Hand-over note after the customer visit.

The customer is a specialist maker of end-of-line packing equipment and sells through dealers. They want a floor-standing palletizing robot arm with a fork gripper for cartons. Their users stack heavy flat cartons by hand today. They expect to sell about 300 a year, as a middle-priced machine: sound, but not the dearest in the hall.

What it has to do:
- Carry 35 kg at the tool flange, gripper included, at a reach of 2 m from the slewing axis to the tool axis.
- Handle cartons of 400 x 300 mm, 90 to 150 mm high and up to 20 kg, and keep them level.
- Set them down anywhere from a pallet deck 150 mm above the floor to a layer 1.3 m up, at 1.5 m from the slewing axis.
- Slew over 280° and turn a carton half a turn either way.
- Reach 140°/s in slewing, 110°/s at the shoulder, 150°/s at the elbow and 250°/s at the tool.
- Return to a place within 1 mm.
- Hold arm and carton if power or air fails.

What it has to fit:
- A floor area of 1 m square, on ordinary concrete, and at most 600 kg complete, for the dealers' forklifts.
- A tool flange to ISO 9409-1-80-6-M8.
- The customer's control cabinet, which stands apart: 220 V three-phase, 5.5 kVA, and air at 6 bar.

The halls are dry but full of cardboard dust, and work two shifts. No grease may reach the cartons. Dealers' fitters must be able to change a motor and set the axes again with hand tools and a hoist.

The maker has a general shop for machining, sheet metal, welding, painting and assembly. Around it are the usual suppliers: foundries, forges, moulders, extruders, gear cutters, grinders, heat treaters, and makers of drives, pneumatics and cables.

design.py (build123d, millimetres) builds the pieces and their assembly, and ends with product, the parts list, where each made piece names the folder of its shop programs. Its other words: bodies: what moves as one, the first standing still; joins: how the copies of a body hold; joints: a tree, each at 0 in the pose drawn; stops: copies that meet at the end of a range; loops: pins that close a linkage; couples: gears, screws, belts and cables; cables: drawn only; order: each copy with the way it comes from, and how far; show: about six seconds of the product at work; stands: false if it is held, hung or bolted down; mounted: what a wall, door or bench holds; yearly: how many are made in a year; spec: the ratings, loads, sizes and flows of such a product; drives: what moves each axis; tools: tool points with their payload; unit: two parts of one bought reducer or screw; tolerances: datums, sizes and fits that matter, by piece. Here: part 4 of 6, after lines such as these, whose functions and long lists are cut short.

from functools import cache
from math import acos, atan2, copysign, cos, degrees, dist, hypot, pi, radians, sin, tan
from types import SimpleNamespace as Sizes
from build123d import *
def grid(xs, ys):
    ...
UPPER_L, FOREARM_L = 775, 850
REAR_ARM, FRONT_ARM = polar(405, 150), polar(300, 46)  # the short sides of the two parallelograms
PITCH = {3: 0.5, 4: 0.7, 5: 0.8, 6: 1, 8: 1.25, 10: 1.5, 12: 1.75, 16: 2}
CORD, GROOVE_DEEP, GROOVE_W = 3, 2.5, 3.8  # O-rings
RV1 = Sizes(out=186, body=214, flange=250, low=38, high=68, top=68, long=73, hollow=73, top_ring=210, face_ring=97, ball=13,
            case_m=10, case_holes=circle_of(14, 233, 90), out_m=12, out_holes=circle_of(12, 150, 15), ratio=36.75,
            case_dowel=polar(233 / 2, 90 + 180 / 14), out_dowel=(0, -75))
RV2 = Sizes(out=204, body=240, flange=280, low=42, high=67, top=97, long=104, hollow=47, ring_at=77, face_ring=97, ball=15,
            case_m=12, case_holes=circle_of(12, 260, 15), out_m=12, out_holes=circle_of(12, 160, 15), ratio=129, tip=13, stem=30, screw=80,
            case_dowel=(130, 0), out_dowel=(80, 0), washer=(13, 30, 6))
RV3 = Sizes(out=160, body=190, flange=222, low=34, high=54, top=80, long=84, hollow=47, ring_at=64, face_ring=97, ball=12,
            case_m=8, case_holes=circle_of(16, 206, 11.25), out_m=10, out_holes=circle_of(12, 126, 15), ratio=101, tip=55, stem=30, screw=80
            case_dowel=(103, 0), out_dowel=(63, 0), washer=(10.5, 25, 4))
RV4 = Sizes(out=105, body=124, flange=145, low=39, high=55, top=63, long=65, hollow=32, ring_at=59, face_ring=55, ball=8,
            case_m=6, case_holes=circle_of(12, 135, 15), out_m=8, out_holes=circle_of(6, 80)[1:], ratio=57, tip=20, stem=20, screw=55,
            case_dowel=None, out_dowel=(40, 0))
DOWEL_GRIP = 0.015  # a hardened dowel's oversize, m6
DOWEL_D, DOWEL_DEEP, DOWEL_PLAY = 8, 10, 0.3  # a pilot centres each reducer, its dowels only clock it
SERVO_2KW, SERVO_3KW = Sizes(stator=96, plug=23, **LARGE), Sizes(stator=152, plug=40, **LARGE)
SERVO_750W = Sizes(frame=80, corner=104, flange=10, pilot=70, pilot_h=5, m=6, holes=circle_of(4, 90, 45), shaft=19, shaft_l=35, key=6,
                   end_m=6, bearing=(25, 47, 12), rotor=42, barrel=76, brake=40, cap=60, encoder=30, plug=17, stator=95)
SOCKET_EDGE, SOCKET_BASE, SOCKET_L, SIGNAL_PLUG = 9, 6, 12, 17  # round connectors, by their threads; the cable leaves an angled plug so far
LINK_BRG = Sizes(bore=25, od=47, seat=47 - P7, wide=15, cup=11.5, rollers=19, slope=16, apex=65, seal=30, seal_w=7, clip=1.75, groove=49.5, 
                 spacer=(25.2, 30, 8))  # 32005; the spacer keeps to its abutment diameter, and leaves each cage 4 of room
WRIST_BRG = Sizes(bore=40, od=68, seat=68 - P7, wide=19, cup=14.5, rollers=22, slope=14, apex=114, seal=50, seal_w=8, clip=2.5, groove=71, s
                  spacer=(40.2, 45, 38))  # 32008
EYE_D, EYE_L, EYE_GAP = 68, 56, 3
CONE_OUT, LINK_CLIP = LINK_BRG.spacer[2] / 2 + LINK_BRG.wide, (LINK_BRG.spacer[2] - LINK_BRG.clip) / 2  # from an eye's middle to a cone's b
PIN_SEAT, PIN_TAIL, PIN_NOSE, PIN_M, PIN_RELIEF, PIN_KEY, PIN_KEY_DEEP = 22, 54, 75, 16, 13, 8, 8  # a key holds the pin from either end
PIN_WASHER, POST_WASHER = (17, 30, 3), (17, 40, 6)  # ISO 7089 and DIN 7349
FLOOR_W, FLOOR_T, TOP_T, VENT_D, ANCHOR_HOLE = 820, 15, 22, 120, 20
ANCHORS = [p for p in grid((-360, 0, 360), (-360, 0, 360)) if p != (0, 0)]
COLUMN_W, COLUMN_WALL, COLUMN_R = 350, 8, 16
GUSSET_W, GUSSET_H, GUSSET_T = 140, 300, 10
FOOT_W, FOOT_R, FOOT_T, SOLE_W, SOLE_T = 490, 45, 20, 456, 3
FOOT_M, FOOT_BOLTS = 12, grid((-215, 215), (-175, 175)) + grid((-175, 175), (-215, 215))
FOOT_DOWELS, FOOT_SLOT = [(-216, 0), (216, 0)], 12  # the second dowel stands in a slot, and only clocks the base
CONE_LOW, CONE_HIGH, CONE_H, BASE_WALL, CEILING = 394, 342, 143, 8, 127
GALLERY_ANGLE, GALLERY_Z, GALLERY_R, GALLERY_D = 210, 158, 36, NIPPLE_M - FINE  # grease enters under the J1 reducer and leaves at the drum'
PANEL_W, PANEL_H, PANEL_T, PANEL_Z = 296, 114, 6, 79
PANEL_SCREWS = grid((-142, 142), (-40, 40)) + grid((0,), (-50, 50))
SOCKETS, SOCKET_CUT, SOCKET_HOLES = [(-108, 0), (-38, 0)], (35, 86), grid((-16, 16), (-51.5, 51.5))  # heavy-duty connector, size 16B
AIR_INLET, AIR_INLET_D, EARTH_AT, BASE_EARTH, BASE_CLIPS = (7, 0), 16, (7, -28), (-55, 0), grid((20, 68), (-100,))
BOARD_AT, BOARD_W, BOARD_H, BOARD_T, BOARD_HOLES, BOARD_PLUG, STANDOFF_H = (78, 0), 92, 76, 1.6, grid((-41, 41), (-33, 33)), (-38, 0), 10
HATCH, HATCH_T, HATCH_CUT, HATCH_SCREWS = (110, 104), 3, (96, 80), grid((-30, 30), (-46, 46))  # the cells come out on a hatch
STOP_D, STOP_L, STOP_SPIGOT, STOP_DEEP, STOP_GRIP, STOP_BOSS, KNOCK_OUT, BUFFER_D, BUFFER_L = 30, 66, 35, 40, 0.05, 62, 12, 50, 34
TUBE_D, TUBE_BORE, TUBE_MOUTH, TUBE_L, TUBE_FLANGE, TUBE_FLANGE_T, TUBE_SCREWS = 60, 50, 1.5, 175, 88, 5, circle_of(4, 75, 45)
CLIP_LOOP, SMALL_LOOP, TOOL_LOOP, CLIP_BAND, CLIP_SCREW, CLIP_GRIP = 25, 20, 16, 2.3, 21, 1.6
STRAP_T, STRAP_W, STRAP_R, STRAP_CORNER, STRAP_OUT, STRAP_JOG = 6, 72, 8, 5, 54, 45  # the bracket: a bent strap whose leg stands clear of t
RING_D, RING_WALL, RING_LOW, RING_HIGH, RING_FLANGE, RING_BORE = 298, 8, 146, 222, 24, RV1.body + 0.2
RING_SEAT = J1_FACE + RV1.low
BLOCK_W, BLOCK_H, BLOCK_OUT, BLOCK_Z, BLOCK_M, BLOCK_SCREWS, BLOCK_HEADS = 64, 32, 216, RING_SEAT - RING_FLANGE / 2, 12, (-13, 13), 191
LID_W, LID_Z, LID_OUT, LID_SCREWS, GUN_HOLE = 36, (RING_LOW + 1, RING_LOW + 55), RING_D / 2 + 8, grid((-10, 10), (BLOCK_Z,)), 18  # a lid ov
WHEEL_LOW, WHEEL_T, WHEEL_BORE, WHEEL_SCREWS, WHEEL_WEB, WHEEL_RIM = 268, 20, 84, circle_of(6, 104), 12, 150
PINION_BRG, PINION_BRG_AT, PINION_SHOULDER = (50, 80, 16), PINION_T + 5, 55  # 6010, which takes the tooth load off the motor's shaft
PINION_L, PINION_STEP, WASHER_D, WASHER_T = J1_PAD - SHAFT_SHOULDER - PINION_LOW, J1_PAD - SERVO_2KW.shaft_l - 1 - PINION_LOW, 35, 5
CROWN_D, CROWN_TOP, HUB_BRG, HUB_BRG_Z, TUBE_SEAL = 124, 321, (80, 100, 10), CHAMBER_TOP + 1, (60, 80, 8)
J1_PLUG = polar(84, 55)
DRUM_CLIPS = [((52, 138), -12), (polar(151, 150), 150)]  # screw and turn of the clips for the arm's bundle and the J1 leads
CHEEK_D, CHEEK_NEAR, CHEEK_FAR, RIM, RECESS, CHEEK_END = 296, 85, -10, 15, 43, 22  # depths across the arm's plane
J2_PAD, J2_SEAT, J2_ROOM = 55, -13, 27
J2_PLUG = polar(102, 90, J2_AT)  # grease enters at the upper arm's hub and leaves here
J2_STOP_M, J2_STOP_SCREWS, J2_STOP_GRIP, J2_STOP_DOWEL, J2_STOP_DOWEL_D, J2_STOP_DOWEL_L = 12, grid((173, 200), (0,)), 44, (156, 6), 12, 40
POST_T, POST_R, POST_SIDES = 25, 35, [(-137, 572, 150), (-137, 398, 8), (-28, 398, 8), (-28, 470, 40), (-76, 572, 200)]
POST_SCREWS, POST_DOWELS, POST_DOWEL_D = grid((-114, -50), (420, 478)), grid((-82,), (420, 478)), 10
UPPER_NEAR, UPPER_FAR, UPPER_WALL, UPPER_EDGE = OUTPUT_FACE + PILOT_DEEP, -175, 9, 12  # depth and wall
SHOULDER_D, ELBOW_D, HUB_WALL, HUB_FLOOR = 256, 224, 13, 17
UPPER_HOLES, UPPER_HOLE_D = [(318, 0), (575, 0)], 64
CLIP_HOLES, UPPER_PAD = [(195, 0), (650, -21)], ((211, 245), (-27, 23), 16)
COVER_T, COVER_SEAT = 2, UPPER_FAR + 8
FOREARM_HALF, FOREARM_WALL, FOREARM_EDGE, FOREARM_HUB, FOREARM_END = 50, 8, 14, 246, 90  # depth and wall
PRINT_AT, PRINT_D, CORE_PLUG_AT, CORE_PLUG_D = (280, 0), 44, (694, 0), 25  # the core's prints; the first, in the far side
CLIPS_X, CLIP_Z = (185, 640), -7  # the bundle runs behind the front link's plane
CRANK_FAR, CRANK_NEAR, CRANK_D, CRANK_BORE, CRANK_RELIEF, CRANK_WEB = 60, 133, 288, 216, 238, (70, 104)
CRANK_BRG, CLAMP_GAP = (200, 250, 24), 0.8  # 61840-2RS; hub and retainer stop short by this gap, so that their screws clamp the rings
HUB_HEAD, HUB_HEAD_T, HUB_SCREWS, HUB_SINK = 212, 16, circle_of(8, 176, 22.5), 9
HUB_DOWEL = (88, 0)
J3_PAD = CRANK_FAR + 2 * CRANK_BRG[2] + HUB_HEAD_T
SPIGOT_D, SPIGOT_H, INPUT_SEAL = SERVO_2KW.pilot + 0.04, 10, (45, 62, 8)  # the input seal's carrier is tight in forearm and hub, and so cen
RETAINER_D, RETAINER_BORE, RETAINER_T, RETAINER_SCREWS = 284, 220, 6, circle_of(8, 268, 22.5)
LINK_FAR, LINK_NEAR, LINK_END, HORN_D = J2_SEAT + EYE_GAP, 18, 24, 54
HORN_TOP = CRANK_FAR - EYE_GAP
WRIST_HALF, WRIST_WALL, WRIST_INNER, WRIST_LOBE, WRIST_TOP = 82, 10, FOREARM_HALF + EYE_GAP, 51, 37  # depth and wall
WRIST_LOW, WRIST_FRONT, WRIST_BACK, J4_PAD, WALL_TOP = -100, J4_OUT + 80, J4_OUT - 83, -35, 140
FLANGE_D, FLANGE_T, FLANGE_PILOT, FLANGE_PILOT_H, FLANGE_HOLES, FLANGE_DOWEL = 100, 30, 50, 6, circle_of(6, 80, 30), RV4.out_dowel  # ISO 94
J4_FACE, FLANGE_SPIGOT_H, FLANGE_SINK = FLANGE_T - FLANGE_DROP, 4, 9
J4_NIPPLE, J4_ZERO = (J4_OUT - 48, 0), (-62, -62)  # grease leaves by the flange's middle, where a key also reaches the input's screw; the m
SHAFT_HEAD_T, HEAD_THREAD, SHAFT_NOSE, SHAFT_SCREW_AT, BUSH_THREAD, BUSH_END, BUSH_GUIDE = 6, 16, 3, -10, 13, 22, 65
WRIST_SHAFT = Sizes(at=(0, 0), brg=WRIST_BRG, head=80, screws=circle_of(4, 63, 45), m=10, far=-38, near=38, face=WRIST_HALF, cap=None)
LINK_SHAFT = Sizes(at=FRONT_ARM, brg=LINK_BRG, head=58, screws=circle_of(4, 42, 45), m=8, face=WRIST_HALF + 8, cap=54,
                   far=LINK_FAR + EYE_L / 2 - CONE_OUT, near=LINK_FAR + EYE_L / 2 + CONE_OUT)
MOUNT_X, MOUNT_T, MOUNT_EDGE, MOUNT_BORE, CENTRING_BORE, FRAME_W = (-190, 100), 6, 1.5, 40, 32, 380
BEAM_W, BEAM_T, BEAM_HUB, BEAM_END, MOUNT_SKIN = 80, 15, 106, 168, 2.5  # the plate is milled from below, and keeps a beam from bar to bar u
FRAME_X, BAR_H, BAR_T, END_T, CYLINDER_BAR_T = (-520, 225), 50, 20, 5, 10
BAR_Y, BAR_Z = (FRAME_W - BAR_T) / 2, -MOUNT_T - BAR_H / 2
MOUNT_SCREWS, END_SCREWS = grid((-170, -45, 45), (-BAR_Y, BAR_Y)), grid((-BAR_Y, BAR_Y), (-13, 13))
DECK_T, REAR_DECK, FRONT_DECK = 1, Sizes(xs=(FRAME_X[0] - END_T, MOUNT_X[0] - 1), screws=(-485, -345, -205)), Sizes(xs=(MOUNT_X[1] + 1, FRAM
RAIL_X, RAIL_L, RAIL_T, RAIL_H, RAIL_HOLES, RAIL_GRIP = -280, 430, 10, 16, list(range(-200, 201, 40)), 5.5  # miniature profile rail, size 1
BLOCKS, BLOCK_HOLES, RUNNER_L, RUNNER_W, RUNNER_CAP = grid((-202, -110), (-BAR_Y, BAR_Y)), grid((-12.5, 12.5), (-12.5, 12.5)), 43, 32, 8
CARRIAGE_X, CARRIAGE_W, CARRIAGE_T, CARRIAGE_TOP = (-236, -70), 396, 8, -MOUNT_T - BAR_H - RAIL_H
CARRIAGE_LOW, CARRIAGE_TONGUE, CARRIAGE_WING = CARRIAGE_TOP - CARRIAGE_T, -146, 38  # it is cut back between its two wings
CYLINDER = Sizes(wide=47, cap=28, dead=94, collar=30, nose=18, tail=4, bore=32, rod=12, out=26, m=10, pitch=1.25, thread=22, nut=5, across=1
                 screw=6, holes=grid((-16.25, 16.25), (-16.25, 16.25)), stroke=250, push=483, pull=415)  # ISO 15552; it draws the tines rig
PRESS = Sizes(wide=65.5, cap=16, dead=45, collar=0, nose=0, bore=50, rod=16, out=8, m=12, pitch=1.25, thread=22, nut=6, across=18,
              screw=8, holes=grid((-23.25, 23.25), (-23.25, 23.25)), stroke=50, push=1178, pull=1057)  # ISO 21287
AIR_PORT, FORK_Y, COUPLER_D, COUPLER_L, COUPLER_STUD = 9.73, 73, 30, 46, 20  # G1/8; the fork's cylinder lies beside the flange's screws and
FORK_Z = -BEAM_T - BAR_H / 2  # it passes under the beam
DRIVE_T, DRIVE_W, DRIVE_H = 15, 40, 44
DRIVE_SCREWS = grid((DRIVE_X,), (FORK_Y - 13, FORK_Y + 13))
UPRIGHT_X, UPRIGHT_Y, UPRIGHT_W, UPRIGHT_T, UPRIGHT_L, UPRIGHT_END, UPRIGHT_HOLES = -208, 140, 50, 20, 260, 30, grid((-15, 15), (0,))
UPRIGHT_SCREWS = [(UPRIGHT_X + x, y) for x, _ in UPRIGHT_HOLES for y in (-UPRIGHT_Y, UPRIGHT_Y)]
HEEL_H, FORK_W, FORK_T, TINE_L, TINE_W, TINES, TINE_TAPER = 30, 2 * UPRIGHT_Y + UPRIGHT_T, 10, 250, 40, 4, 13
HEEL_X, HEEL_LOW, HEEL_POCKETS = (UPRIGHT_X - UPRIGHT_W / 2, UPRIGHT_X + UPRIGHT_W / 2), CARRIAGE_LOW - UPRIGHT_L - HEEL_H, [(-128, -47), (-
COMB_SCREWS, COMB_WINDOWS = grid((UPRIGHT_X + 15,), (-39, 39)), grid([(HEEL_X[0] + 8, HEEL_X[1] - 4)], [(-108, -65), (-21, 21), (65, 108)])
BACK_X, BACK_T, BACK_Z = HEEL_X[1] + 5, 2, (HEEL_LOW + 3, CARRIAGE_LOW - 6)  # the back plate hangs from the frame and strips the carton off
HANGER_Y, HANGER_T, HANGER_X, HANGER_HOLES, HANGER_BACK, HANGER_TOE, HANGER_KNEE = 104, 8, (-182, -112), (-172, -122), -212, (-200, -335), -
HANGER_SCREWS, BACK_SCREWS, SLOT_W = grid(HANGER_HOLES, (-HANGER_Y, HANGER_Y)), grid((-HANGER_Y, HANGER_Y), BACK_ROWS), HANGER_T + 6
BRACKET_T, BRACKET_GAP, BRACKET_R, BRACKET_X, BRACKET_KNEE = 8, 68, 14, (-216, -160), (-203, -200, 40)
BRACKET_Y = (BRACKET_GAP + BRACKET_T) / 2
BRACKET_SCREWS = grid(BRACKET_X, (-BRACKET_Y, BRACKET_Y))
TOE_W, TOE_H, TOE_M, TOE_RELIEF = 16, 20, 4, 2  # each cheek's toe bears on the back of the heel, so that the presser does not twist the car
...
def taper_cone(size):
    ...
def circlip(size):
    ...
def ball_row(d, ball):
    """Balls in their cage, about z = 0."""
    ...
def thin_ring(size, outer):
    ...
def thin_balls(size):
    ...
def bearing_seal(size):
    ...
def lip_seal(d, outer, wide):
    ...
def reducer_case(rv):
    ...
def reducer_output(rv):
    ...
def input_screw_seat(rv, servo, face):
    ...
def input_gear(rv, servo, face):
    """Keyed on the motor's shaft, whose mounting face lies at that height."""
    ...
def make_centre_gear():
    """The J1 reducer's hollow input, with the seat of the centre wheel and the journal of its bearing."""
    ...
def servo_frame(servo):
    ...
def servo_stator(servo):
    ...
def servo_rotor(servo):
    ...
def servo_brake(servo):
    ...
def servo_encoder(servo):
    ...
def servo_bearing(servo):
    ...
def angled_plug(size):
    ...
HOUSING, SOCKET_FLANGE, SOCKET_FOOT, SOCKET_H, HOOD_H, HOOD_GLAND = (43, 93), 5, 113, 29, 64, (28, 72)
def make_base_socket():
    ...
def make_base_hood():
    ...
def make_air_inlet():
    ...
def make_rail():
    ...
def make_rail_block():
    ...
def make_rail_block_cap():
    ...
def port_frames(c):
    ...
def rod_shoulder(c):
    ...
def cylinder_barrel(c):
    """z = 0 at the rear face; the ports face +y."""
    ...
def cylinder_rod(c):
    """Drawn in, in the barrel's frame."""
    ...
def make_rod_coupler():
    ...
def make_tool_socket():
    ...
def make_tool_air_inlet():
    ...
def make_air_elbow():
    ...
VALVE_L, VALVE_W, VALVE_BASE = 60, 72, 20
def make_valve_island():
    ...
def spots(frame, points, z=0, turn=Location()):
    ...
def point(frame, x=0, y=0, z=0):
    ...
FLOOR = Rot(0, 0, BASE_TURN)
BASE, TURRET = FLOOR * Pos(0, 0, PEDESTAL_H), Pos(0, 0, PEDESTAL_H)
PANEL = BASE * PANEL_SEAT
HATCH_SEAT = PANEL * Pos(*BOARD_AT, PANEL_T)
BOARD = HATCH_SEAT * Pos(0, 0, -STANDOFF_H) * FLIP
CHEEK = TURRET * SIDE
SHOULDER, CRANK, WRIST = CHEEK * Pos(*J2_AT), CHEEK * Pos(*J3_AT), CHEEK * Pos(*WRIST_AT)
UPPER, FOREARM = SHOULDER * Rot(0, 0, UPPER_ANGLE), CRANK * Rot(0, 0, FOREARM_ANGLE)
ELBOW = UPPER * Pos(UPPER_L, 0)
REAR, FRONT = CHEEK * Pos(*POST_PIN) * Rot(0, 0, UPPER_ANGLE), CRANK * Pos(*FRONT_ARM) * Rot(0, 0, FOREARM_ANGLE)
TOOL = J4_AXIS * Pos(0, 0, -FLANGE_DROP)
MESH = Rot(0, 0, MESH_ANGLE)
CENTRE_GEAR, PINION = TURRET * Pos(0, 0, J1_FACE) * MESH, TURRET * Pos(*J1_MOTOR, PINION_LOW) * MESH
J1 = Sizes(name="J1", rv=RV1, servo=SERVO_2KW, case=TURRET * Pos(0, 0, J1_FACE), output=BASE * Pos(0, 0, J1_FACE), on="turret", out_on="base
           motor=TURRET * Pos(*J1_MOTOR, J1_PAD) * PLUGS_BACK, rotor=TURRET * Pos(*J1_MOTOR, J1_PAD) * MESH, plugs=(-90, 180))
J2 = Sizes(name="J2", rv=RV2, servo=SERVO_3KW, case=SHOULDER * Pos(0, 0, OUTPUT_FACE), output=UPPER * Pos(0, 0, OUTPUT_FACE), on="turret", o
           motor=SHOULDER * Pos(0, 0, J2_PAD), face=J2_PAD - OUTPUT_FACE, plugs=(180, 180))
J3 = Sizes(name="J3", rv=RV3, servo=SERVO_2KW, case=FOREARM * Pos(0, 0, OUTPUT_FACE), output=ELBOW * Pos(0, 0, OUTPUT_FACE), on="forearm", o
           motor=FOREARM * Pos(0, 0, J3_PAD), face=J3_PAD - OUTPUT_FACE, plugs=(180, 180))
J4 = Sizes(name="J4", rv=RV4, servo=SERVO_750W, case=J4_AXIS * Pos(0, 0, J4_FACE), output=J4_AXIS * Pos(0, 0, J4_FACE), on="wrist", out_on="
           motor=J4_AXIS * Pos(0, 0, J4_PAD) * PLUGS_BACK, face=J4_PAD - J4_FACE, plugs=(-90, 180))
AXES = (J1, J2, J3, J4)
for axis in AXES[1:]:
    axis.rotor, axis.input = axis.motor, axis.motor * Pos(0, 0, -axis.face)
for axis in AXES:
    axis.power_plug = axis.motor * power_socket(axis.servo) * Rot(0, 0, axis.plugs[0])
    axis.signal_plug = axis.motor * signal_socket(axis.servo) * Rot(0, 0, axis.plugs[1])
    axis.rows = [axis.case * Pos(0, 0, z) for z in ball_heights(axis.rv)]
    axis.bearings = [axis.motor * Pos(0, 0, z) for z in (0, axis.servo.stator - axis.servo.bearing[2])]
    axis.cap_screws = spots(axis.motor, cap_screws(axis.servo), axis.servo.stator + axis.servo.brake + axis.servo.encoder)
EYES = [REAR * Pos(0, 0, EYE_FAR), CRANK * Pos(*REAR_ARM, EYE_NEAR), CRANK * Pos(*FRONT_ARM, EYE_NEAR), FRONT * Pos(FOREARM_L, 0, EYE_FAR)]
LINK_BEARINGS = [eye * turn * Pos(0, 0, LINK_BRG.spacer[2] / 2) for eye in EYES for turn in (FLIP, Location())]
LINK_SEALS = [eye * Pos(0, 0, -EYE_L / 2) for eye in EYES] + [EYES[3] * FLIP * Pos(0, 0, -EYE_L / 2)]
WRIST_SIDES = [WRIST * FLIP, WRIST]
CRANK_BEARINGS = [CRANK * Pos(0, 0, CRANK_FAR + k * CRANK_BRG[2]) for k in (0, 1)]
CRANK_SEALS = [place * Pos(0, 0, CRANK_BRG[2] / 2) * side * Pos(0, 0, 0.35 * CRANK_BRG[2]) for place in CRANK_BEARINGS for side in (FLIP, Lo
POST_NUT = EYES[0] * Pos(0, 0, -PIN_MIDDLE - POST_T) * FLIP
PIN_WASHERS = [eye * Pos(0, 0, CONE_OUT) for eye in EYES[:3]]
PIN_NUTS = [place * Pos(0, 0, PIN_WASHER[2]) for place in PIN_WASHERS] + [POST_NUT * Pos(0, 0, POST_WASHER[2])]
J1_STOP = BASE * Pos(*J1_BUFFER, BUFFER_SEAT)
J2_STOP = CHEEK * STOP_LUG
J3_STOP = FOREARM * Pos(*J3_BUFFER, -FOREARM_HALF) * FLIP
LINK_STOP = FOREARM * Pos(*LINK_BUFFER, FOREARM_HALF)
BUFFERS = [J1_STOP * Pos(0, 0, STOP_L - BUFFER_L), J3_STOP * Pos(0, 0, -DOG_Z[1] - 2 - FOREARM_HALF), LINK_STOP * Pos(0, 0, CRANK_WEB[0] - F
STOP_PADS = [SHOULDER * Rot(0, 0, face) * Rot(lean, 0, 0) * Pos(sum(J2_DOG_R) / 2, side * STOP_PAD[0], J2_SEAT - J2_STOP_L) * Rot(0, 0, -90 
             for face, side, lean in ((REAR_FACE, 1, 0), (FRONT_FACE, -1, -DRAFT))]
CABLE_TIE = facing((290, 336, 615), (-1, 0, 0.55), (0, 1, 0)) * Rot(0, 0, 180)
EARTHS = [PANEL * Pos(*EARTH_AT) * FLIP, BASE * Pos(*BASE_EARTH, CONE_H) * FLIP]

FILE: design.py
NIPPLES = [BASE * radial(GALLERY_ANGLE) * Pos(0, GALLERY_Z, NECK_R), *[hub * Pos(0, 0, POCKET_FLOOR) * FLIP for hub in (UPPER, ELBOW)], WRIST * UPRIGHT * Pos(*J4_NIPPLE, J4_PAD)]
DRAINS = [TURRET * Pos(*J1_PLUG, drum_top(J1_PLUG) - 0.2), CHEEK * Pos(*J2_PLUG, RECESS), FOREARM * J3_PLUG, TOOL * Pos(0, 0, FLANGE_PILOT_H) * FLIP]
NIPPLE_BODIES, DRAIN_BODIES = ["base", "upper arm", "upper arm", "wrist"], ["turret", "turret", "forearm", "tool"]  # on opposite sides of each reducer
HARNESS_BRACKET = BASE * Pos(0, 0, STRAP_SEAT) * Rot(0, 0, 90) * FLIP
CLIPS_ON = {"base": spots(BASE, BASE_CLIPS, CEILING, FLIP) + [HARNESS_BRACKET * clip for clip in STRAP_CLIPS],
            "turret": [*[TURRET * drum_seat(*clip) for clip in DRUM_CLIPS], TURRET * PAD_CLIP],
            "upper arm": spots(UPPER, CLIP_HOLES, UPPER_FAR, FLIP * Rot(0, 0, 90)), "forearm": [FOREARM * clip_seat(x) for x in CLIPS_X], "wrist": [WRIST * LOOP_CLIP_SEAT],
            "tool": [TOOL * Pos(*TOOL_CLIP_AT) * Rot(0, 0, TOOL_CLIP_TURN)]}
CLIPS = {  # name: loop, places
    "Cable clip": (CLIP_LOOP, [("base", 0), ("base", 1), ("turret", 0), ("upper arm", 0), ("base", 2), ("base", 3)]),
    "Small cable clip": (SMALL_LOOP, [("turret", 1), ("turret", 2), ("upper arm", 1), ("forearm", 0), ("forearm", 1)]),
    "Wrist cable clip": (TOOL_LOOP, [("wrist", 0), ("tool", 0)]),
}
GROMMETS = spots(UPPER, UPPER_HOLES, UPPER_FAR, FLIP) + spots(UPPER, UPPER_HOLES[1:], UPPER_NEAR)

END_FRAMES = [TOOL * Pos(0, 0, -MOUNT_T - BAR_H) * end for end in BAR_ENDS]
RAILS = spots(TOOL, grid((RAIL_X,), (-BAR_Y, BAR_Y)), -MOUNT_T - BAR_H, FLIP)
RUNNERS = spots(TOOL, BLOCKS, -MOUNT_T - BAR_H, FLIP)
FORK_CYLINDER = TOOL * facing((FRAME_X[1], FORK_Y, FORK_Z), (-1, 0, 0), (0, 0, -1))
COUPLER = FORK_CYLINDER * Pos(0, 0, rod_shoulder(CYLINDER) + CYLINDER.nut)
VALVES = TOOL * Pos(*VALVE_AT, -BEAM_T) * FLIP
TOOL_SOCKET, TOOL_AIR = TOOL * Pos(*TOOL_SOCKET_AT) * Rot(0, 0, TOOL_PLUG_TURN), TOOL * Pos(*TOOL_AIR_AT) * Rot(0, 0, TOOL_AIR_TURN)
HEEL = TOOL * Pos(0, 0, HEEL_LOW)
TOOL_SIDE, BACK = TOOL * SIDE, TOOL * Pos(BACK_X, 0) * ACROSS
PRESS_SLOPE = degrees(atan2(PRESS_TAIL[1] - PRESS_FOOT[1], PRESS_TAIL[0] - PRESS_FOOT[0]))
PRESS_EYE = TOOL_SIDE * Pos(*PRESS_FOOT) * Rot(0, 0, PRESS_SLOPE) * facing((0, 0, 0), (1, 0, 0), (0, 0, -1))
PRESS_CYLINDER, KNUCKLE = PRESS_EYE * Pos(0, 0, EYE_BACK), PRESS_EYE * Pos(0, 0, dist(PRESS_FOOT, PRESS_TAIL))
PRESS_OUT = dist(PRESS_FOOT, PRESS_TAIL) - EYE_BACK - rod_shoulder(PRESS) - PRESS.nut - KNUCKLE_BACK
AIR_ELBOWS = [FORK_CYLINDER * port * Rot(0, 0, -90) for port in port_frames(CYLINDER)] + [PRESS_CYLINDER * port * Rot(0, 0, -135) for port in port_frames(PRESS)]
BUSHES = [TOOL_SIDE * Pos(*at, z - BUSH_L / 2) for at, off in ((PRESS_FOOT, (EYE_W - BUSH_L) / 2), (PRESS_TAIL, (KNUCKLE_W - BUSH_L) / 2), (PRESS_HINGE, LEVER_Y), (PRESS_PIN, BRACKET_Y))
          for z in (off, -off)]
HINGE_PINS = spots(TOOL_SIDE, [PRESS_FOOT, PRESS_HINGE, PRESS_PIN], HINGE_GRIP / 2)
KNUCKLE_PIN = TOOL_SIDE * Pos(*PRESS_TAIL, KNUCKLE_GRIP / 2)
E_CLIPS = [pin * Pos(0, 0, -grip - SIDE_PLAY - 1.02) for pin, grip in zip([*HINGE_PINS, KNUCKLE_PIN], 3 * [HINGE_GRIP] + [KNUCKLE_GRIP])]

SCREWS = {  # name: standard, thread, length, body, places
    "Foot bolt": (HEX, FOOT_M, 60, "base", spots(BASE, FOOT_BOLTS, -TOP_T, FLIP)),
    "Plate screw": (BUTTON, 5, 12, "base", spots(PANEL, PANEL_SCREWS, PANEL_T)),
    "Socket screw": (CAP, 4, 10, "base", spots(PANEL, shifted(SOCKET_HOLES, SOCKETS), PANEL_T + SOCKET_FLANGE)),
    "Hatch screw": (BUTTON, 4, 8, "base", spots(HATCH_SEAT, HATCH_SCREWS, HATCH_T)),
    "Standoff screw": (BUTTON, 3, 6, "base", spots(HATCH_SEAT, BOARD_HOLES, HATCH_T)),
    "Board screw": (BUTTON, 3, 6, "base", spots(BOARD, BOARD_HOLES, BOARD_T)),
    "Earth screw": (CAP, 5, 6, "base", [place * Pos(0, 0, 1) for place in EARTHS]),
    "Tube screw": (CAP, 5, 20, "base", spots(BASE, TUBE_SCREWS, STRAP_SEAT - STRAP_T, FLIP)),
    "J1 output screw": (CAP, RV1.out_m, 45, "base", spots(BASE, RV1.out_holes, CONE_H, FLIP)),
    "J1 case screw": (CAP, RV1.case_m, 70, "turret", spots(TURRET, RV1.case_holes, RING_SEAT - RING_FLANGE, FLIP)),
    "Wheel screw, thread lock": (CAP, 6, 25, "centre gear", spots(TURRET * MESH, WHEEL_SCREWS, WHEEL_LOW + WHEEL_WEB)),
    "Pinion screw, thread lock": (CAP, SERVO_2KW.end_m, 20, "J1 rotor", spots(PINION, ORIGIN, PINION_STEP - WASHER_T, FLIP)),
    "J1 motor screw": (CAP, SERVO_2KW.m, 30, "turret", spots(J1.motor, SERVO_2KW.holes, SERVO_2KW.flange)),
    "Stop block screw": (CAP, BLOCK_M, 70, "turret", spots(TURRET * BLOCK_FACE, BLOCK_HOLES_AT, BLOCK_HEADS)),
    "Lid screw": (FLAT, 5, 16, "turret", spots(TURRET * radial(GALLERY_ANGLE), LID_SCREWS, LID_OUT)),
    "Post screw": (CAP, 12, 50, "turret", spots(CHEEK, POST_SCREWS, J2_SEAT - POST_T, FLIP)),
    "J2 case screw": (CAP, RV2.case_m, 45, "turret", spots(J2.case, RV2.case_holes, RV2.low, FLIP)),
    "J2 output screw": (CAP, RV2.out_m, 45, "upper arm", spots(J2.output, RV2.out_holes, -HUB_FLOOR - RV2.washer[2], FLIP)),
    "J2 motor screw": (CAP, SERVO_3KW.m, 30, "turret", spots(J2.motor, SERVO_3KW.holes, SERVO_3KW.flange)),

    "J2 stop screw": (CAP, J2_STOP_M, 70, "turret", spots(J2_STOP, J2_STOP_SCREWS, -J2_STOP_GRIP, FLIP)),
    "J3 case screw": (CAP, RV3.case_m, 40, "forearm", spots(J3.case, RV3.case_holes, RV3.low, FLIP)),
    "J3 output screw": (CAP, RV3.out_m, 40, "upper arm", spots(J3.output, RV3.out_holes, -HUB_FLOOR - RV3.washer[2], FLIP)),
    "J3 motor screw": (CAP, SERVO_2KW.m, 35, "forearm", spots(J3.motor, SERVO_2KW.holes, SERVO_2KW.flange)),
    "Hub screw": (CAP, 8, 70, "forearm", spots(FOREARM, HUB_SCREWS, J3_PAD - HUB_SINK)),
    "Retainer screw": (FLAT, 6, 20, "crank", spots(CRANK, RETAINER_SCREWS, CRANK_FAR - RETAINER_T, FLIP)),
    "Cover screw": (BUTTON, 5, 12, "upper arm", spots(UPPER, [p for hub, d, rv in UPPER_HUBS for p in shifted(cover_screws(d), [hub])], COVER_SEAT - COVER_T, FLIP)),
    **{f"{body.capitalize()} clip screw": (BUTTON, 5, 10, body, [clip * Pos(0, 0, CLIP_GRIP) for clip in clips]) for body, clips in CLIPS_ON.items()},
    "Shaft head screw": (FLAT, 6, 20, "wrist", spots(WRIST, [p for shaft in (WRIST_SHAFT, LINK_SHAFT) for p in shifted(shaft.screws, [shaft.at])], -WRIST_HALF, FLIP)),
    "Wrist bush screw, thread lock": (CAP, WRIST_SHAFT.m, 80, "wrist", spots(WRIST, [WRIST_SHAFT.at], SHAFT_SCREW_AT, FLIP)),
    "Link bush screw, thread lock": (CAP, LINK_SHAFT.m, 80, "wrist", spots(WRIST, [LINK_SHAFT.at], SHAFT_SCREW_AT, FLIP)),
    "J4 case screw": (CAP, RV4.case_m, 30, "wrist", spots(J4.case, RV4.case_holes, RV4.low, FLIP)),
    "J4 output screw": (CAP, RV4.out_m, 35, "tool", spots(TOOL, RV4.out_holes, FLANGE_SINK, FLIP)),
    "J4 motor screw": (CAP, SERVO_750W.m, 20, "wrist", spots(J4.motor, SERVO_750W.holes, SERVO_750W.flange)),
    **{f"{a.name} input screw, thread lock": (CAP, a.servo.end_m, a.rv.screw, f"{a.name} rotor", spots(a.input, ORIGIN, input_screw_seat(a.rv, a.servo, a.face), FLIP)) for a in AXES[1:]},
    "Tool screw": (FLAT, 8, 30, "tool", spots(TOOL, FLANGE_HOLES, -BEAM_T, FLIP)),
    "Frame screw": (FLAT, 6, 20, "tool", spots(TOOL, MOUNT_SCREWS)),
    "End bar screw": (FLAT, 6, 16, "tool", spots(END_FRAMES[0], END_SCREWS, END_T)),
    "Cylinder bar screw": (FLAT, 6, 20, "tool", spots(END_FRAMES[1], END_SCREWS, CYLINDER_BAR_T)),
    "Cylinder screw": (FLAT, CYLINDER.screw, 20, "tool", spots(END_FRAMES[1], CYLINDER_SCREWS, CYLINDER_BAR_T)),
    "Deck screw": (BUTTON, 4, 6, "tool", spots(TOOL, deck_screws(REAR_DECK) + deck_screws(FRONT_DECK), DECK_T - MOUNT_T)),
    "Rail screw": (CAP, 3, 12, "tool", [at for rail in RAILS for at in spots(rail, grid(RAIL_HOLES, (0,)), RAIL_GRIP)]),
    "Valve screw": (CAP, 4, 25, "tool", spots(VALVES, VALVE_SCREWS, VALVE_BASE)),
    "Hanger screw": (FLAT, 5, 20, "tool", spots(TOOL, HANGER_SCREWS)),
    "Back plate screw, thread lock": (BUTTON, 5, 12, "tool", spots(BACK, BACK_SCREWS, BACK_T)),
    "Block screw": (CAP, 3, 12, "fork", spots(TOOL, shifted(BLOCK_HOLES, BLOCKS), CARRIAGE_LOW, FLIP)),
    "Drive lug screw": (CAP, 6, 20, "fork", spots(TOOL, DRIVE_SCREWS, CARRIAGE_LOW, FLIP)),
    "Upright screw": (CAP, 8, 25, "fork", spots(TOOL, UPRIGHT_SCREWS, CARRIAGE_TOP)),
    "Heel screw": (FLAT, 8, 60, "fork", spots(HEEL, UPRIGHT_SCREWS, -FORK_T, FLIP)),
    "Comb screw": (FLAT, 8, 25, "fork", spots(HEEL, COMB_SCREWS, -FORK_T, FLIP)),
    "Bracket screw": (CAP, 5, 20, "fork", spots(TOOL, BRACKET_SCREWS, CARRIAGE_TOP)),
    "Toe screw, thread lock": (CAP, TOE_M, 25, "fork", spots(HEEL * HEEL_BACK, TOE_SCREWS, TOE_W)),
    "Eye screw": (CAP, PRESS.screw, 20, "presser barrel", spots(PRESS_EYE, PRESS.holes, EYE_BACK - EYE_FOOT, FLIP)),
    "Presser screw": (FLAT, 5, 12, "pad", spots(TOOL, PAD_SCREWS, PLATE_TOP - PLATE_T, FLIP)),
}

O_RINGS = {  # name: bore, cord, body, place
    "Tube O-ring": (TUBE_D - 2 * GROOVE_DEEP, CORD, "base", BASE * Pos(0, 0, CONE_H + TUBE_RING_AT)),
    "J1 case O-ring": (RV1.top_ring, CORD, J1.on, J1.case * Pos(0, 0, RV1.top - GROOVE_DEEP + CORD / 2)),
    **{f"{a.name} case O-ring": (a.rv.body - 2 * GROOVE_DEEP, CORD, a.on, a.case * Pos(0, 0, a.rv.ring_at)) for a in AXES[1:]},
    **{f"{a.name} output O-ring": (a.rv.face_ring, CORD, a.out_on, a.output * Pos(0, 0, GROOVE_DEEP - CORD / 2)) for a in AXES},
    **{f"{a.name} motor O-ring": (a.servo.pilot - 3, 2, a.on, a.motor * Pos(0, 0, 0.3 - a.servo.pilot_h / 2)) for a in AXES},
}

DOWELS = {  # name: diameter, length, body, places, what it is pressed into
    "Foot dowel": (DOWEL_D, 30, "base", spots(BASE, FOOT_DOWELS, -15), "Top plate-1"),
    "Post dowel": (POST_DOWEL_D, 40, "turret", spots(CHEEK, POST_DOWELS, J2_SEAT - 20), "Turret-1"),
    "J1 case dowel": (DOWEL_D, 50, "turret", spots(J1.case, [RV1.case_dowel], RV1.high + DOWEL_DEEP, FLIP), "Turret-1"),
    **{f"{a.name} case dowel": (DOWEL_D, 20, a.on, spots(a.case, [a.rv.case_dowel], a.rv.high - DOWEL_DEEP), f"{a.on.capitalize()}-1") for a in (J2, J3)},
    **{f"{a.name} output dowel": (DOWEL_D, 20, a.out_on, spots(a.output, [a.rv.out_dowel], -DOWEL_DEEP), f"{a.out_on.capitalize()}-1") for a in (J1, J2, J3)},
    "Stop dowel": (J2_STOP_DOWEL_D + DOWEL_GRIP, J2_STOP_DOWEL_L, "turret", spots(J2_STOP, [J2_STOP_DOWEL], -J2_STOP_DOWEL_L / 2), "Turret-1"),
    "Hub dowel": (DOWEL_D, 20, "forearm", spots(FOREARM, [HUB_DOWEL], CRANK_FAR - DOWEL_DEEP), "Forearm-1"),
    "Output dowel": (DOWEL_D, 20, "tool", spots(TOOL, [FLANGE_DOWEL], FLANGE_T - 10), "Tool flange-1"),
    "Tool dowel": (DOWEL_D, 16, "tool", spots(TOOL, [FLANGE_DOWEL], -MOUNT_T), "Mounting plate-1"),
}


def screws(name):
    return [place * screw(*SCREWS[name][:3]) for place in SCREWS[name][4]]


def dowels(name):
    return [place * dowel(*DOWELS[name][:2]) for place in DOWELS[name][3]]


def clips(name):
    return [CLIPS_ON[body][k] * cable_clip(CLIPS[name][0]) for body, k in CLIPS[name][1]]


def sealing(name):
    return O_RINGS[name][3] * o_ring(*O_RINGS[name][:2])


if __name__ == "__main__":
    assembly = Compound(children=[
        FLOOR * make_floor_plate(),  # Floor plate-1
        FLOOR * Pos(0, 0, FLOOR_T) * make_column(),  # Column-1
        *[FLOOR * Rot(0, 0, 90 * k) * Pos(COLUMN_W / 2, GUSSET_T / 2, FLOOR_T) * SIDE * make_gusset() for k in range(4)],  # Gusset
        BASE * Pos(0, 0, -TOP_T) * make_top_plate(),  # Top plate-1
        *[place * make_anchor() for place in spots(FLOOR, ANCHORS)],  # Floor anchor
        *[place * washer(17, 30, 3) for place in spots(FLOOR, ANCHORS, FLOOR_T)],  # Anchor washer
        *[place * nut(16, 24, 14.8) for place in spots(FLOOR, ANCHORS, FLOOR_T + 3)],  # Anchor nut

        BASE * make_base(),  # Base-1
        *dowels("Foot dowel"),  # Foot dowel
        *screws("Foot bolt"),  # Foot bolt
        *[place * washer(13, 24, 2.5) for place in spots(BASE, FOOT_BOLTS, FOOT_T)],  # Foot washer
        *[place * nut(FOOT_M, 18, 10.8) for place in spots(BASE, FOOT_BOLTS, FOOT_T + 2.5)],  # Foot nut
        PANEL * make_connector_plate(),  # Connector plate-1
        PANEL * Pos(*SOCKETS[0], PANEL_T) * make_base_socket(),  # Base power socket-1
        PANEL * Pos(*SOCKETS[1], PANEL_T) * make_base_socket(),  # Base signal socket-1
        PANEL * Pos(*SOCKETS[0], PANEL_T) * make_base_hood(),  # Base power plug-1
        PANEL * Pos(*SOCKETS[1], PANEL_T) * make_base_hood(),  # Base signal plug-1
        CABLE_TIE * make_cable_tie(),  # Cable tie-1
        PANEL * Pos(*AIR_INLET, PANEL_T) * make_air_inlet(),  # Air inlet-1
        PANEL * Pos(*AIR_INLET) * FLIP * nut(AIR_INLET_D, 24, 8),  # Air inlet nut-1
        *[place * washer(5.3, 10, 1) for place in EARTHS],  # Earth terminal
        HATCH_SEAT * make_battery_hatch(),  # Battery hatch-1
        *screws("Hatch screw"),  # Hatch screw
        BOARD * make_battery_board(),  # Battery board-1
        *[place * make_standoff() for place in spots(BOARD, BOARD_HOLES, -STANDOFF_H)],  # Standoff
        *screws("Plate screw"),  # Plate screw
        *screws("Socket screw"),  # Socket screw
        *screws("Standoff screw"),  # Standoff screw
        *screws("Board screw"),  # Board screw
        *screws("Earth screw"),  # Earth screw
        BASE * Pos(0, 0, CONE_H) * make_cable_tube(),  # Cable tube-1
        sealing("Tube O-ring"),  # Tube O-ring-1
        HARNESS_BRACKET * make_harness_bracket(),  # Harness bracket-1
        *screws("Tube screw"),  # Tube screw
        *[place * make_stop_post() for place in (J1_STOP, J3_STOP, LINK_STOP)],  # Stop post
        *[place * washer(STOP_D, BUFFER_D, BUFFER_L) for place in BUFFERS],  # Stop buffer
        J2_STOP * make_j2_stop(),  # J2 stop-1
        *[place * make_stop_pad() for place in STOP_PADS],  # Stop pad
        *dowels("Stop dowel"),  # Stop dowel
        *screws("J2 stop screw"),  # J2 stop screw

        TURRET * make_turret(),  # Turret-1
        J1.case * reducer_case(RV1),  # J1 reducer case-1
        J1.output * reducer_output(RV1),  # J1 reducer output-1
        *[place * ball_row(RV1.out - 4, RV1.ball) for place in J1.rows],  # J1 reducer main bearing
        CENTRE_GEAR * make_centre_gear(),  # J1 reducer input-1
        J1.motor * servo_frame(J1.servo),  # J1 motor frame-1
        J1.motor * servo_stator(J1.servo),  # J1 motor stator-1
        J1.rotor * servo_rotor(J1.servo),  # J1 motor rotor-1
        *[place * servo_bearing(J1.servo) for place in J1.bearings],  # J1 motor bearing
        J1.motor * servo_brake(J1.servo),  # J1 motor brake-1
        J1.motor * servo_encoder(J1.servo),  # J1 motor encoder-1
        *[place * screw(BUTTON, 4, 12) for place in J1.cap_screws],  # J1 motor cap screw
        J1.power_plug * angled_plug(J1.servo.plug),  # J1 power plug-1
        J1.signal_plug * angled_plug(SIGNAL_PLUG),  # J1 encoder plug-1
        sealing("J1 case O-ring"),  # J1 case O-ring-1
        sealing("J1 output O-ring"),  # J1 output O-ring-1
        sealing("J1 motor O-ring"),  # J1 motor O-ring-1
        *screws("J1 case screw"),  # J1 case screw
        *screws("J1 output screw"),  # J1 output screw
        *dowels("J1 case dowel"),  # J1 case dowel
        *dowels("J1 output dowel"),  # J1 output dowel
        *screws("J1 motor screw"),  # J1 motor screw
        TURRET * make_j1_ring(),  # J1 ring-1
        TURRET * BLOCK_FACE * make_stop_block(),  # Stop block-1
        *screws("Stop block screw"),  # Stop block screw
        TURRET * Rot(0, 0, GALLERY_ANGLE) * make_nipple_lid(),  # Nipple lid-1
        *screws("Lid screw"),  # Lid screw
        TURRET * Pos(0, 0, WHEEL_LOW) * MESH * make_centre_wheel(),  # Centre wheel-1
        PINION * make_pinion(),  # Pinion-1
        PINION * Pos(0, 0, PINION_BRG_AT) * thin_ring(PINION_BRG, True),  # Pinion bearing outer ring-1
        PINION * Pos(0, 0, PINION_BRG_AT) * thin_ring(PINION_BRG, False),  # Pinion bearing inner ring-1
        PINION * Pos(0, 0, PINION_BRG_AT) * thin_balls(PINION_BRG),  # Pinion bearing balls-1
        PINION * Pos(0, 0, PINION_STEP - WASHER_T) * make_pinion_washer(),  # Pinion washer-1
        *screws("Wheel screw, thread lock"),  # Wheel screw, thread lock
        *screws("Pinion screw, thread lock"),  # Pinion screw, thread lock
        TURRET * Pos(0, 0, HUB_BRG_Z) * thin_ring(HUB_BRG, True),  # Centre bearing outer ring-1
        TURRET * Pos(0, 0, HUB_BRG_Z) * thin_ring(HUB_BRG, False),  # Centre bearing inner ring-1
        TURRET * Pos(0, 0, HUB_BRG_Z) * thin_balls(HUB_BRG),  # Centre bearing balls-1
        TURRET * Pos(0, 0, TUBE_SEAL_Z + TUBE_SEAL[2]) * FLIP * lip_seal(*TUBE_SEAL),  # Tube seal-1
        CHEEK * Pos(0, 0, J2_SEAT - POST_T) * make_post(),  # Post-1
        *dowels("Post dowel"),  # Post dowel
        *screws("Post screw"),  # Post screw
        *[place * make_grease_nipple() for place in NIPPLES],  # Grease nipple
        *[place * make_drain_plug() for place in DRAINS],  # Drain plug

        UPPER * make_upper_arm(),  # Upper arm-1
        J2.case * reducer_case(RV2),  # J2 reducer case-1
        J2.output * reducer_output(RV2),  # J2 reducer output-1
        *[place * ball_row(RV2.out - 4, RV2.ball) for place in J2.rows],  # J2 reducer main bearing
        J2.input * input_gear(RV2, J2.servo, J2.face),  # J2 reducer input-1
        J2.motor * servo_frame(J2.servo),  # J2 motor frame-1
        J2.motor * servo_stator(J2.servo),  # J2 motor stator-1
        J2.rotor * servo_rotor(J2.servo),  # J2 motor rotor-1
        *[place * servo_bearing(J2.servo) for place in J2.bearings],  # J2 motor bearing
        J2.motor * servo_brake(J2.servo),  # J2 motor brake-1
        J2.motor * servo_encoder(J2.servo),  # J2 motor encoder-1
        *[place * screw(BUTTON, 4, 12) for place in J2.cap_screws],  # J2 motor cap screw
        J2.power_plug * angled_plug(J2.servo.plug),  # J2 power plug-1
        J2.signal_plug * angled_plug(SIGNAL_PLUG),  # J2 encoder plug-1
        sealing("J2 case O-ring"),  # J2 case O-ring-1
        sealing("J2 output O-ring"),  # J2 output O-ring-1
        sealing("J2 motor O-ring"),  # J2 motor O-ring-1
        *screws("J2 case screw"),  # J2 case screw
        *screws("J2 output screw"),  # J2 output screw
        *dowels("J2 case dowel"),  # J2 case dowel
        *dowels("J2 output dowel"),  # J2 output dowel
        *screws("J2 motor screw"),  # J2 motor screw
        *screws("J2 input screw, thread lock"),  # J2 input screw, thread lock
        *[place * washer(*RV2.washer) for place in spots(J2.output, RV2.out_holes, -HUB_FLOOR, FLIP)],  # J2 output washer
        UPPER * Pos(0, 0, COVER_SEAT - COVER_T) * make_shoulder_cover(),  # Shoulder cover-1
        ELBOW * Pos(0, 0, COVER_SEAT - COVER_T) * make_elbow_cover(),  # Elbow cover-1
        *screws("Cover screw"),  # Cover screw
        *clips("Cable clip"),  # Cable clip
        *clips("Small cable clip"),  # Small cable clip
        *clips("Wrist cable clip"),  # Wrist cable clip
        *screws("Base clip screw"),  # Base clip screw
        *screws("Turret clip screw"),  # Turret clip screw
        *screws("Upper arm clip screw"),  # Upper arm clip screw
        *screws("Forearm clip screw"),  # Forearm clip screw
        *screws("Wrist clip screw"),  # Wrist clip screw
        *screws("Tool clip screw"),  # Tool clip screw
        *[place * make_grommet() for place in GROMMETS],  # Grommet

        FOREARM * make_forearm(),  # Forearm-1
        J3.case * reducer_case(RV3),  # J3 reducer case-1
        J3.output * reducer_output(RV3),  # J3 reducer output-1
        *[place * ball_row(RV3.out - 4, RV3.ball) for place in J3.rows],  # J3 reducer main bearing
        J3.input * input_gear(RV3, J3.servo, J3.face),  # J3 reducer input-1
        J3.motor * servo_frame(J3.servo),  # J3 motor frame-1
        J3.motor * servo_stator(J3.servo),  # J3 motor stator-1
        J3.rotor * servo_rotor(J3.servo),  # J3 motor rotor-1
        *[place * servo_bearing(J3.servo) for place in J3.bearings],  # J3 motor bearing
        J3.motor * servo_brake(J3.servo),  # J3 motor brake-1
        J3.motor * servo_encoder(J3.servo),  # J3 motor encoder-1
        *[place * screw(BUTTON, 4, 12) for place in J3.cap_screws],  # J3 motor cap screw
        J3.power_plug * angled_plug(J3.servo.plug),  # J3 power plug-1
        J3.signal_plug * angled_plug(SIGNAL_PLUG),  # J3 encoder plug-1
        sealing("J3 case O-ring"),  # J3 case O-ring-1
        sealing("J3 output O-ring"),  # J3 output O-ring-1
        sealing("J3 motor O-ring"),  # J3 motor O-ring-1
        *screws("J3 case screw"),  # J3 case screw
        *screws("J3 output screw"),  # J3 output screw
        *dowels("J3 case dowel"),  # J3 case dowel
        *dowels("J3 output dowel"),  # J3 output dowel
        *screws("J3 motor screw"),  # J3 motor screw
        *screws("J3 input screw, thread lock"),  # J3 input screw, thread lock
        *[place * washer(*RV3.washer) for place in spots(J3.output, RV3.out_holes, -HUB_FLOOR, FLIP)],  # J3 output washer
        FOREARM * Pos(0, 0, CRANK_FAR + SPIGOT_H - 1) * FLIP * lip_seal(*INPUT_SEAL),  # J3 input seal-1
        *[FOREARM * Pos(*CORE_PLUG_AT) * side * Pos(0, 0, FOREARM_HALF - 1) * make_core_plug() for side in (FLIP, Location())],  # Core plug
        FOREARM * Pos(0, 0, CRANK_FAR) * make_seal_carrier(),  # Seal carrier-1
        FOREARM * Pos(0, 0, CRANK_FAR) * make_crank_hub(),  # Crank hub-1
        *screws("Hub screw"),  # Hub screw
        *dowels("Hub dowel"),  # Hub dowel
        CRANK * make_bell_crank(),  # Bell crank-1
        *[place * thin_ring(CRANK_BRG, True) for place in CRANK_BEARINGS],  # Crank bearing outer ring
        *[place * thin_ring(CRANK_BRG, False) for place in CRANK_BEARINGS],  # Crank bearing inner ring
        *[place * thin_balls(CRANK_BRG) for place in CRANK_BEARINGS],  # Crank bearing balls
        *[place * bearing_seal(CRANK_BRG) for place in CRANK_SEALS],  # Crank bearing seal
        CRANK * Pos(0, 0, CRANK_FAR) * FLIP * make_bearing_retainer(),  # Bearing retainer-1
        *screws("Retainer screw"),  # Retainer screw

        REAR * make_rear_link(),  # Rear link-1
        FRONT * make_front_link(),  # Front link-1
        *[eye * Pos(0, 0, -PIN_MIDDLE) * make_link_pin() for eye in EYES[:3]],  # Link pin

        *[place * taper_cup("link") for place in LINK_BEARINGS],  # Link bearing cup
        *[place * taper_cone("link") for place in LINK_BEARINGS],  # Link bearing cone
        *[place * Pos(0, 0, -LINK_BRG.clip / 2) * circlip("link") for place in LINK_BEARINGS],  # Link circlip
        *[eye * Pos(0, 0, -LINK_BRG.spacer[2] / 2) * make_link_spacer() for eye in EYES],  # Link spacer
        *[place * lip_seal(LINK_BRG.seal, LINK_BRG.od, LINK_BRG.seal_w) for place in LINK_SEALS],  # Link seal
        *[place * washer(*PIN_WASHER) for place in PIN_WASHERS],  # Pin washer
        POST_NUT * washer(*POST_WASHER),  # Post washer-1
        *[place * nut(PIN_M, 24, 14.8, 4.8) for place in PIN_NUTS],  # Pin nut
        *[eye * Pos(0, 0, EYE_L / 2) * make_pivot_cap() for eye in EYES[:3]],  # Pivot cap

        WRIST * make_wrist_housing(),  # Wrist housing-1
        WRIST * make_wrist_shaft(),  # Wrist shaft-1
        WRIST * make_wrist_bush(),  # Wrist bush-1
        WRIST * Pos(0, 0, -WRIST_BRG.spacer[2] / 2) * make_wrist_spacer(),  # Wrist spacer-1
        WRIST * Pos(*FRONT_ARM) * make_link_shaft(),  # Link shaft-1
        WRIST * Pos(*FRONT_ARM) * make_link_bush(),  # Link bush-1
        *screws("Shaft head screw"),  # Shaft head screw
        *screws("Wrist bush screw, thread lock"),  # Wrist bush screw, thread lock
        *screws("Link bush screw, thread lock"),  # Link bush screw, thread lock
        *[side * Pos(0, 0, WRIST_SHAFT.near - WRIST_BRG.wide) * taper_cup("wrist") for side in WRIST_SIDES],  # Wrist bearing cup
        *[side * Pos(0, 0, WRIST_SHAFT.near - WRIST_BRG.wide) * taper_cone("wrist") for side in WRIST_SIDES],  # Wrist bearing cone
        *[side * Pos(0, 0, WRIST_CLIP) * circlip("wrist") for side in WRIST_SIDES],  # Wrist circlip
        *[side * Pos(0, 0, FOREARM_HALF) * FLIP * lip_seal(WRIST_BRG.seal, WRIST_BRG.od, WRIST_BRG.seal_w) for side in WRIST_SIDES],  # Wrist seal
        J4.case * reducer_case(RV4),  # J4 reducer case-1
        J4.output * reducer_output(RV4),  # J4 reducer output-1
        *[place * ball_row(RV4.out - 4, RV4.ball) for place in J4.rows],  # J4 reducer main bearing
        J4.input * input_gear(RV4, J4.servo, J4.face),  # J4 reducer input-1
        J4.motor * servo_frame(J4.servo),  # J4 motor frame-1
        J4.motor * servo_stator(J4.servo),  # J4 motor stator-1
        J4.rotor * servo_rotor(J4.servo),  # J4 motor rotor-1
        *[place * servo_bearing(J4.servo) for place in J4.bearings],  # J4 motor bearing
        J4.motor * servo_brake(J4.servo),  # J4 motor brake-1
        J4.motor * servo_encoder(J4.servo),  # J4 motor encoder-1
        *[place * screw(BUTTON, 4, 12) for place in J4.cap_screws],  # J4 motor cap screw
        J4.power_plug * angled_plug(J4.servo.plug),  # J4 power plug-1
        J4.signal_plug * angled_plug(SIGNAL_PLUG),  # J4 encoder plug-1
        sealing("J4 case O-ring"),  # J4 case O-ring-1
        sealing("J4 output O-ring"),  # J4 output O-ring-1
        sealing("J4 motor O-ring"),  # J4 motor O-ring-1
        *screws("J4 case screw"),  # J4 case screw
        *screws("J4 output screw"),  # J4 output screw
        *screws("J4 motor screw"),  # J4 motor screw
        *screws("J4 input screw, thread lock"),  # J4 input screw, thread lock
        TOOL * make_tool_flange(),  # Tool flange-1
        *dowels("Output dowel"),  # Output dowel

        TOOL * Pos(0, 0, -BEAM_T) * make_mounting_plate(),  # Mounting plate-1
        TOOL * make_centring_plug(),  # Centring plug-1
        *dowels("Tool dowel"),  # Tool dowel
        TOOL * Pos(0, -BAR_Y, -MOUNT_T - BAR_H) * make_near_side_bar(),  # Near side bar-1
        TOOL * Pos(0, BAR_Y, -MOUNT_T - BAR_H) * make_far_side_bar(),  # Far side bar-1
        TOOL * Pos(0, 0, -MOUNT_T) * make_rear_deck(),  # Rear deck-1
        TOOL * Pos(0, 0, -MOUNT_T) * make_front_deck(),  # Front deck-1
        *screws("Deck screw"),  # Deck screw
        END_FRAMES[0] * make_end_bar(),  # End bar-1
        END_FRAMES[1] * make_cylinder_bar(),  # Cylinder bar-1
        *[place * make_rail() for place in RAILS],  # Guide rail
        *[place * make_rail_block() for place in RUNNERS],  # Rail block
        *[place * make_rail_block_cap() for place in RUNNERS],  # Rail block cap
        FORK_CYLINDER * cylinder_barrel(CYLINDER),  # Fork cylinder-1
        FORK_CYLINDER * cylinder_rod(CYLINDER),  # Fork piston rod-1
        VALVES * make_valve_island(),  # Valve island-1
        *[place * make_air_elbow() for place in AIR_ELBOWS],  # Air elbow
        COUPLER * make_rod_coupler(),  # Rod coupler-1
        *[COUPLER * Pos(0, 0, z) * nut(CYLINDER.m, CYLINDER.across, CYLINDER.nut) for z in (-CYLINDER.nut, COUPLER_L)],  # Jam nut
        TOOL_SOCKET * make_tool_socket(),  # Tool socket-1
        TOOL_SOCKET * Pos(0, 0, TOOL_SOCKET_T) * angled_plug(TOOL_PLUG),  # Tool plug-1
        TOOL_AIR * make_tool_air_inlet(),  # Tool air inlet-1
        *[TOOL_SIDE * Pos(0, 0, y - HANGER_T / 2) * make_plate_hanger() for y in (HANGER_Y, -HANGER_Y)],  # Plate hanger
        BACK * make_back_plate(),  # Back plate-1
        *screws("Hanger screw"),  # Hanger screw
        *screws("Back plate screw, thread lock"),  # Back plate screw, thread lock
        *screws("Tool screw"),  # Tool screw
        *screws("Frame screw"),  # Frame screw
        *screws("End bar screw"),  # End bar screw
        *screws("Cylinder bar screw"),  # Cylinder bar screw
        *screws("Cylinder screw"),  # Cylinder screw
        *screws("Rail screw"),  # Rail screw
        *screws("Valve screw"),  # Valve screw
        TOOL * Pos(0, 0, CARRIAGE_LOW) * make_carriage_plate(),  # Carriage plate-1
        TOOL * Pos(0, 0, CARRIAGE_TOP) * make_drive_lug(),  # Drive lug-1
        *[HEEL * Pos(UPRIGHT_X, 0, HEEL_H) * Rot(0, 0, turn) * Pos(0, UPRIGHT_Y) * make_upright() for turn in (180, 0)],  # Upright
        HEEL * make_heel_bar(),  # Heel bar-1
        HEEL * Pos(0, 0, -FORK_T) * make_tine_comb(),  # Tine comb-1
        TOOL * Pos(*FORK_GLAND.at, CARRIAGE_LOW) * FLIP * gland(FORK_GLAND),  # Fork cable gland-1
        *[TOOL_SIDE * Pos(0, 0, z) * make_bracket_cheek() for z in (BRACKET_GAP / 2, -BRACKET_GAP / 2 - BRACKET_T)],  # Bracket cheek
        *screws("Block screw"),  # Block screw
        *screws("Drive lug screw"),  # Drive lug screw
        *screws("Upright screw"),  # Upright screw
        *screws("Heel screw"),  # Heel screw
        *screws("Comb screw"),  # Comb screw
        *screws("Bracket screw"),  # Bracket screw
        *screws("Toe screw, thread lock"),  # Toe screw, thread lock
        *[TOOL_SIDE * Pos(0, 0, y - LEVER_T / 2) * make_presser_lever() for y in (LEVER_Y, -LEVER_Y)],  # Presser lever
        *[TOOL_SIDE * Pos(0, 0, y - BRACKET_T / 2) * make_pad_lug() for y in (BRACKET_Y, -BRACKET_Y)],  # Pad lug
        TOOL * Pos(0, 0, PLATE_TOP - PLATE_T) * make_presser_plate(),  # Presser plate-1
        TOOL * Pos(0, 0, PLATE_TOP - PLATE_T - RUBBER_T) * make_presser_pad(),  # Presser pad-1
        PRESS_EYE * make_cylinder_eye(),  # Cylinder eye-1
        PRESS_CYLINDER * cylinder_barrel(PRESS),  # Presser cylinder-1
        PRESS_CYLINDER * Pos(0, 0, PRESS_OUT) * cylinder_rod(PRESS),  # Presser piston rod-1
        KNUCKLE * make_rod_knuckle(),  # Rod knuckle-1
        KNUCKLE * Pos(0, 0, -KNUCKLE_BACK - PRESS.nut) * nut(PRESS.m, PRESS.across, PRESS.nut),  # Knuckle nut-1
        *[place * make_dry_bush() for place in BUSHES],  # Dry bush
        *[place * make_hinge_pin() for place in HINGE_PINS],  # Hinge pin
        KNUCKLE_PIN * make_knuckle_pin(),  # Knuckle pin-1
        *[place * make_e_clip() for place in E_CLIPS],  # E-clip
        *screws("Eye screw"),  # Eye screw
        *screws("Presser screw"),  # Presser screw
    ])


# ---- The product
ORANGE, WHITE, BLACK = "#e8671c paint", "#e9e8e2 paint", "black paint"
IRON, CAST_AL, AL, STEEL = "ductile iron", "aluminium A356", "aluminium 6061-T6", "mild steel S235"
SHAFT_STEEL = "alloy steel 42CrMo4"


def thread(m, z0, z1, at=ORIGIN, frame=Location(), male=False, pitch=None):
    return [{"male": male, "d": m, "pitch": pitch or PITCH[m], "from": point(frame, x, y, z0), "to": point(frame, x, y, z1)} for x, y in at]


def bought(name, material, finish, grams, **more):
    return {"bought": name, "material": material, "finish": finish, "grams": round(grams, 1), **more}


MADE = {
    (STEEL, WHITE): ["Floor plate", "Column", "Gusset", "Top plate"],
    (IRON, ORANGE): ["Base", "Turret", "J1 ring"],
    (CAST_AL, ORANGE): ["Upper arm", "Forearm", "Bell crank", "Rear link", "Front link", "Wrist housing"],
    (STEEL, ORANGE): ["Post", "Connector plate", "Battery hatch", "Harness bracket", "Shoulder cover", "Elbow cover", "Bearing retainer"],
    (STEEL, BLACK): ["Stop block", "Nipple lid"],
    (AL, ORANGE): ["Crank hub", "Pivot cap"],
    (AL, "aluminium"): ["Seal carrier"],
    (SHAFT_STEEL, "steel"): ["Centre wheel", "Pinion"],
    (SHAFT_STEEL, "ground steel"): ["Link spacer", "Wrist spacer"],
    (SHAFT_STEEL, "blackened steel"): ["Link pin"],
    ("steel C45", "zinc steel"): ["Stop post", "J2 stop"],
    (SHAFT_STEEL, ORANGE): ["Wrist shaft", "Wrist bush", "Link shaft", "Link bush"],
    ("steel C45", ORANGE): ["Tool flange"],
    ("steel C45", "blackened steel"): ["Cable tube", "Pinion washer", "Centring plug", "Hinge pin", "Knuckle pin"],
    (AL, WHITE): ["Mounting plate", "Near side bar", "Far side bar", "End bar", "Cylinder bar", "Rear deck", "Front deck", "Carriage plate", "Drive lug", "Upright", "Heel bar", "Tine comb",
                  "Back plate", "Plate hanger", "Bracket cheek", "Presser lever", "Pad lug", "Presser plate", "Cylinder eye", "Rod knuckle"],
    ("rubber", "grey rubber"): ["Presser pad"],
    ("FR4", "green plastic"): ["Battery board"],
}
PIECES = {name: {"folder": name.lower().replace(" ", "_"), "material": material, "finish": finish} for (material, finish), names in MADE.items() for name in names}
PIECES["Link pin"]["threads"] = thread(PIN_M, -PIN_TAIL, -PIN_SEAT - 5.5, male=True) + thread(PIN_M, PIN_NOSE, PIN_MIDDLE + CONE_OUT + 4, male=True)
PIECES["Drive lug"]["threads"] = thread(CYLINDER.m, DRIVE_T / 2, -DRIVE_T / 2, frame=DRIVE_FACE, pitch=CYLINDER.pitch)
PIECES["Rod knuckle"]["threads"] = thread(PRESS.m, -KNUCKLE_BACK, KNUCKLE_THREAD - KNUCKLE_BACK, pitch=PRESS.pitch)
PIECES["Rear link"]["threads"] = thread(PIN_M, HORN_TOP - PIN_SEAT - 2, LINK_FAR, [(UPPER_L, 0)])
PIECES["Front link"]["threads"] = thread(PIN_M, HORN_TOP - PIN_SEAT - 2, LINK_FAR)

PIECES |= {name: {"bought": f"{standard} M{m}x{length}"} for name, (standard, m, length, *_) in SCREWS.items()}
# Cap screws are of class 12.9. On their heavy washers the J2 and J3 output screws press the arm with 100 MPa, and hold twice the peak torques by friction.
PIECES["Hub screw"]["finish"] = ORANGE
for name in ("Foot bolt", "Stop block screw", "Lid screw", *[f"{a.name} motor screw" for a in AXES]):
    PIECES[name]["finish"] = "blackened steel"
PIECES |= {name: {"bought": f"ISO2338 {d}x{length}"} for name, (d, length, *_) in DOWELS.items()}
PIECES |= {name: {"bought": f"ORING {inner:g}x{cord}", "material": "rubber NBR"} for name, (inner, cord, *_) in O_RINGS.items()}

# The J1 reducer is the heavy build of its frame size, whose bearings carry the loaded arm while it slews and lifts at full reach
DRIVES = {  # reducer and its mass; servo and its mass; rated and peak torque at the joint, speed
    "J1": ("hollow two-stage cycloidal reducer RV-120C, 36.75:1, 1176 N m, with angular-contact main bearings for a tilting moment of 3920 N m", 19500,
           "AC servo motor 2 kW 220 V, 10 N m rated at 2000 rpm, 30 N m peak, 3000 rpm top, 24 V brake 16 N m, 17-bit multi-turn absolute encoder", 10500, 897, 2450, 163),
    "J2": ("two-stage cycloidal reducer RV-160E, 129:1, 1568 N m, with angular-contact main bearings", 26400,
           "AC servo motor 3 kW 220 V, 15 N m rated at 2000 rpm, 45 N m peak, 3000 rpm top, 24 V brake 22 N m, 17-bit multi-turn absolute encoder", 14500, 1568, 3920, 131),
    "J3": ("two-stage cycloidal reducer RV-80E, 101:1, 784 N m, with angular-contact main bearings", 13100,
           "AC servo motor 2 kW 220 V, 10 N m rated at 2000 rpm, 30 N m peak, 3000 rpm top, 24 V brake 16 N m, 17-bit multi-turn absolute encoder", 10500, 784, 1960, 177),
    "J4": ("two-stage cycloidal reducer RV-20E, 57:1, 167 N m, with angular-contact main bearings", 4700,
           "AC servo motor 750 W 220 V, 2.4 N m rated, 7.2 N m peak, 3000 rpm, 24 V brake 3.2 N m, 17-bit multi-turn absolute encoder", 3600, 110, 330, 296),
}
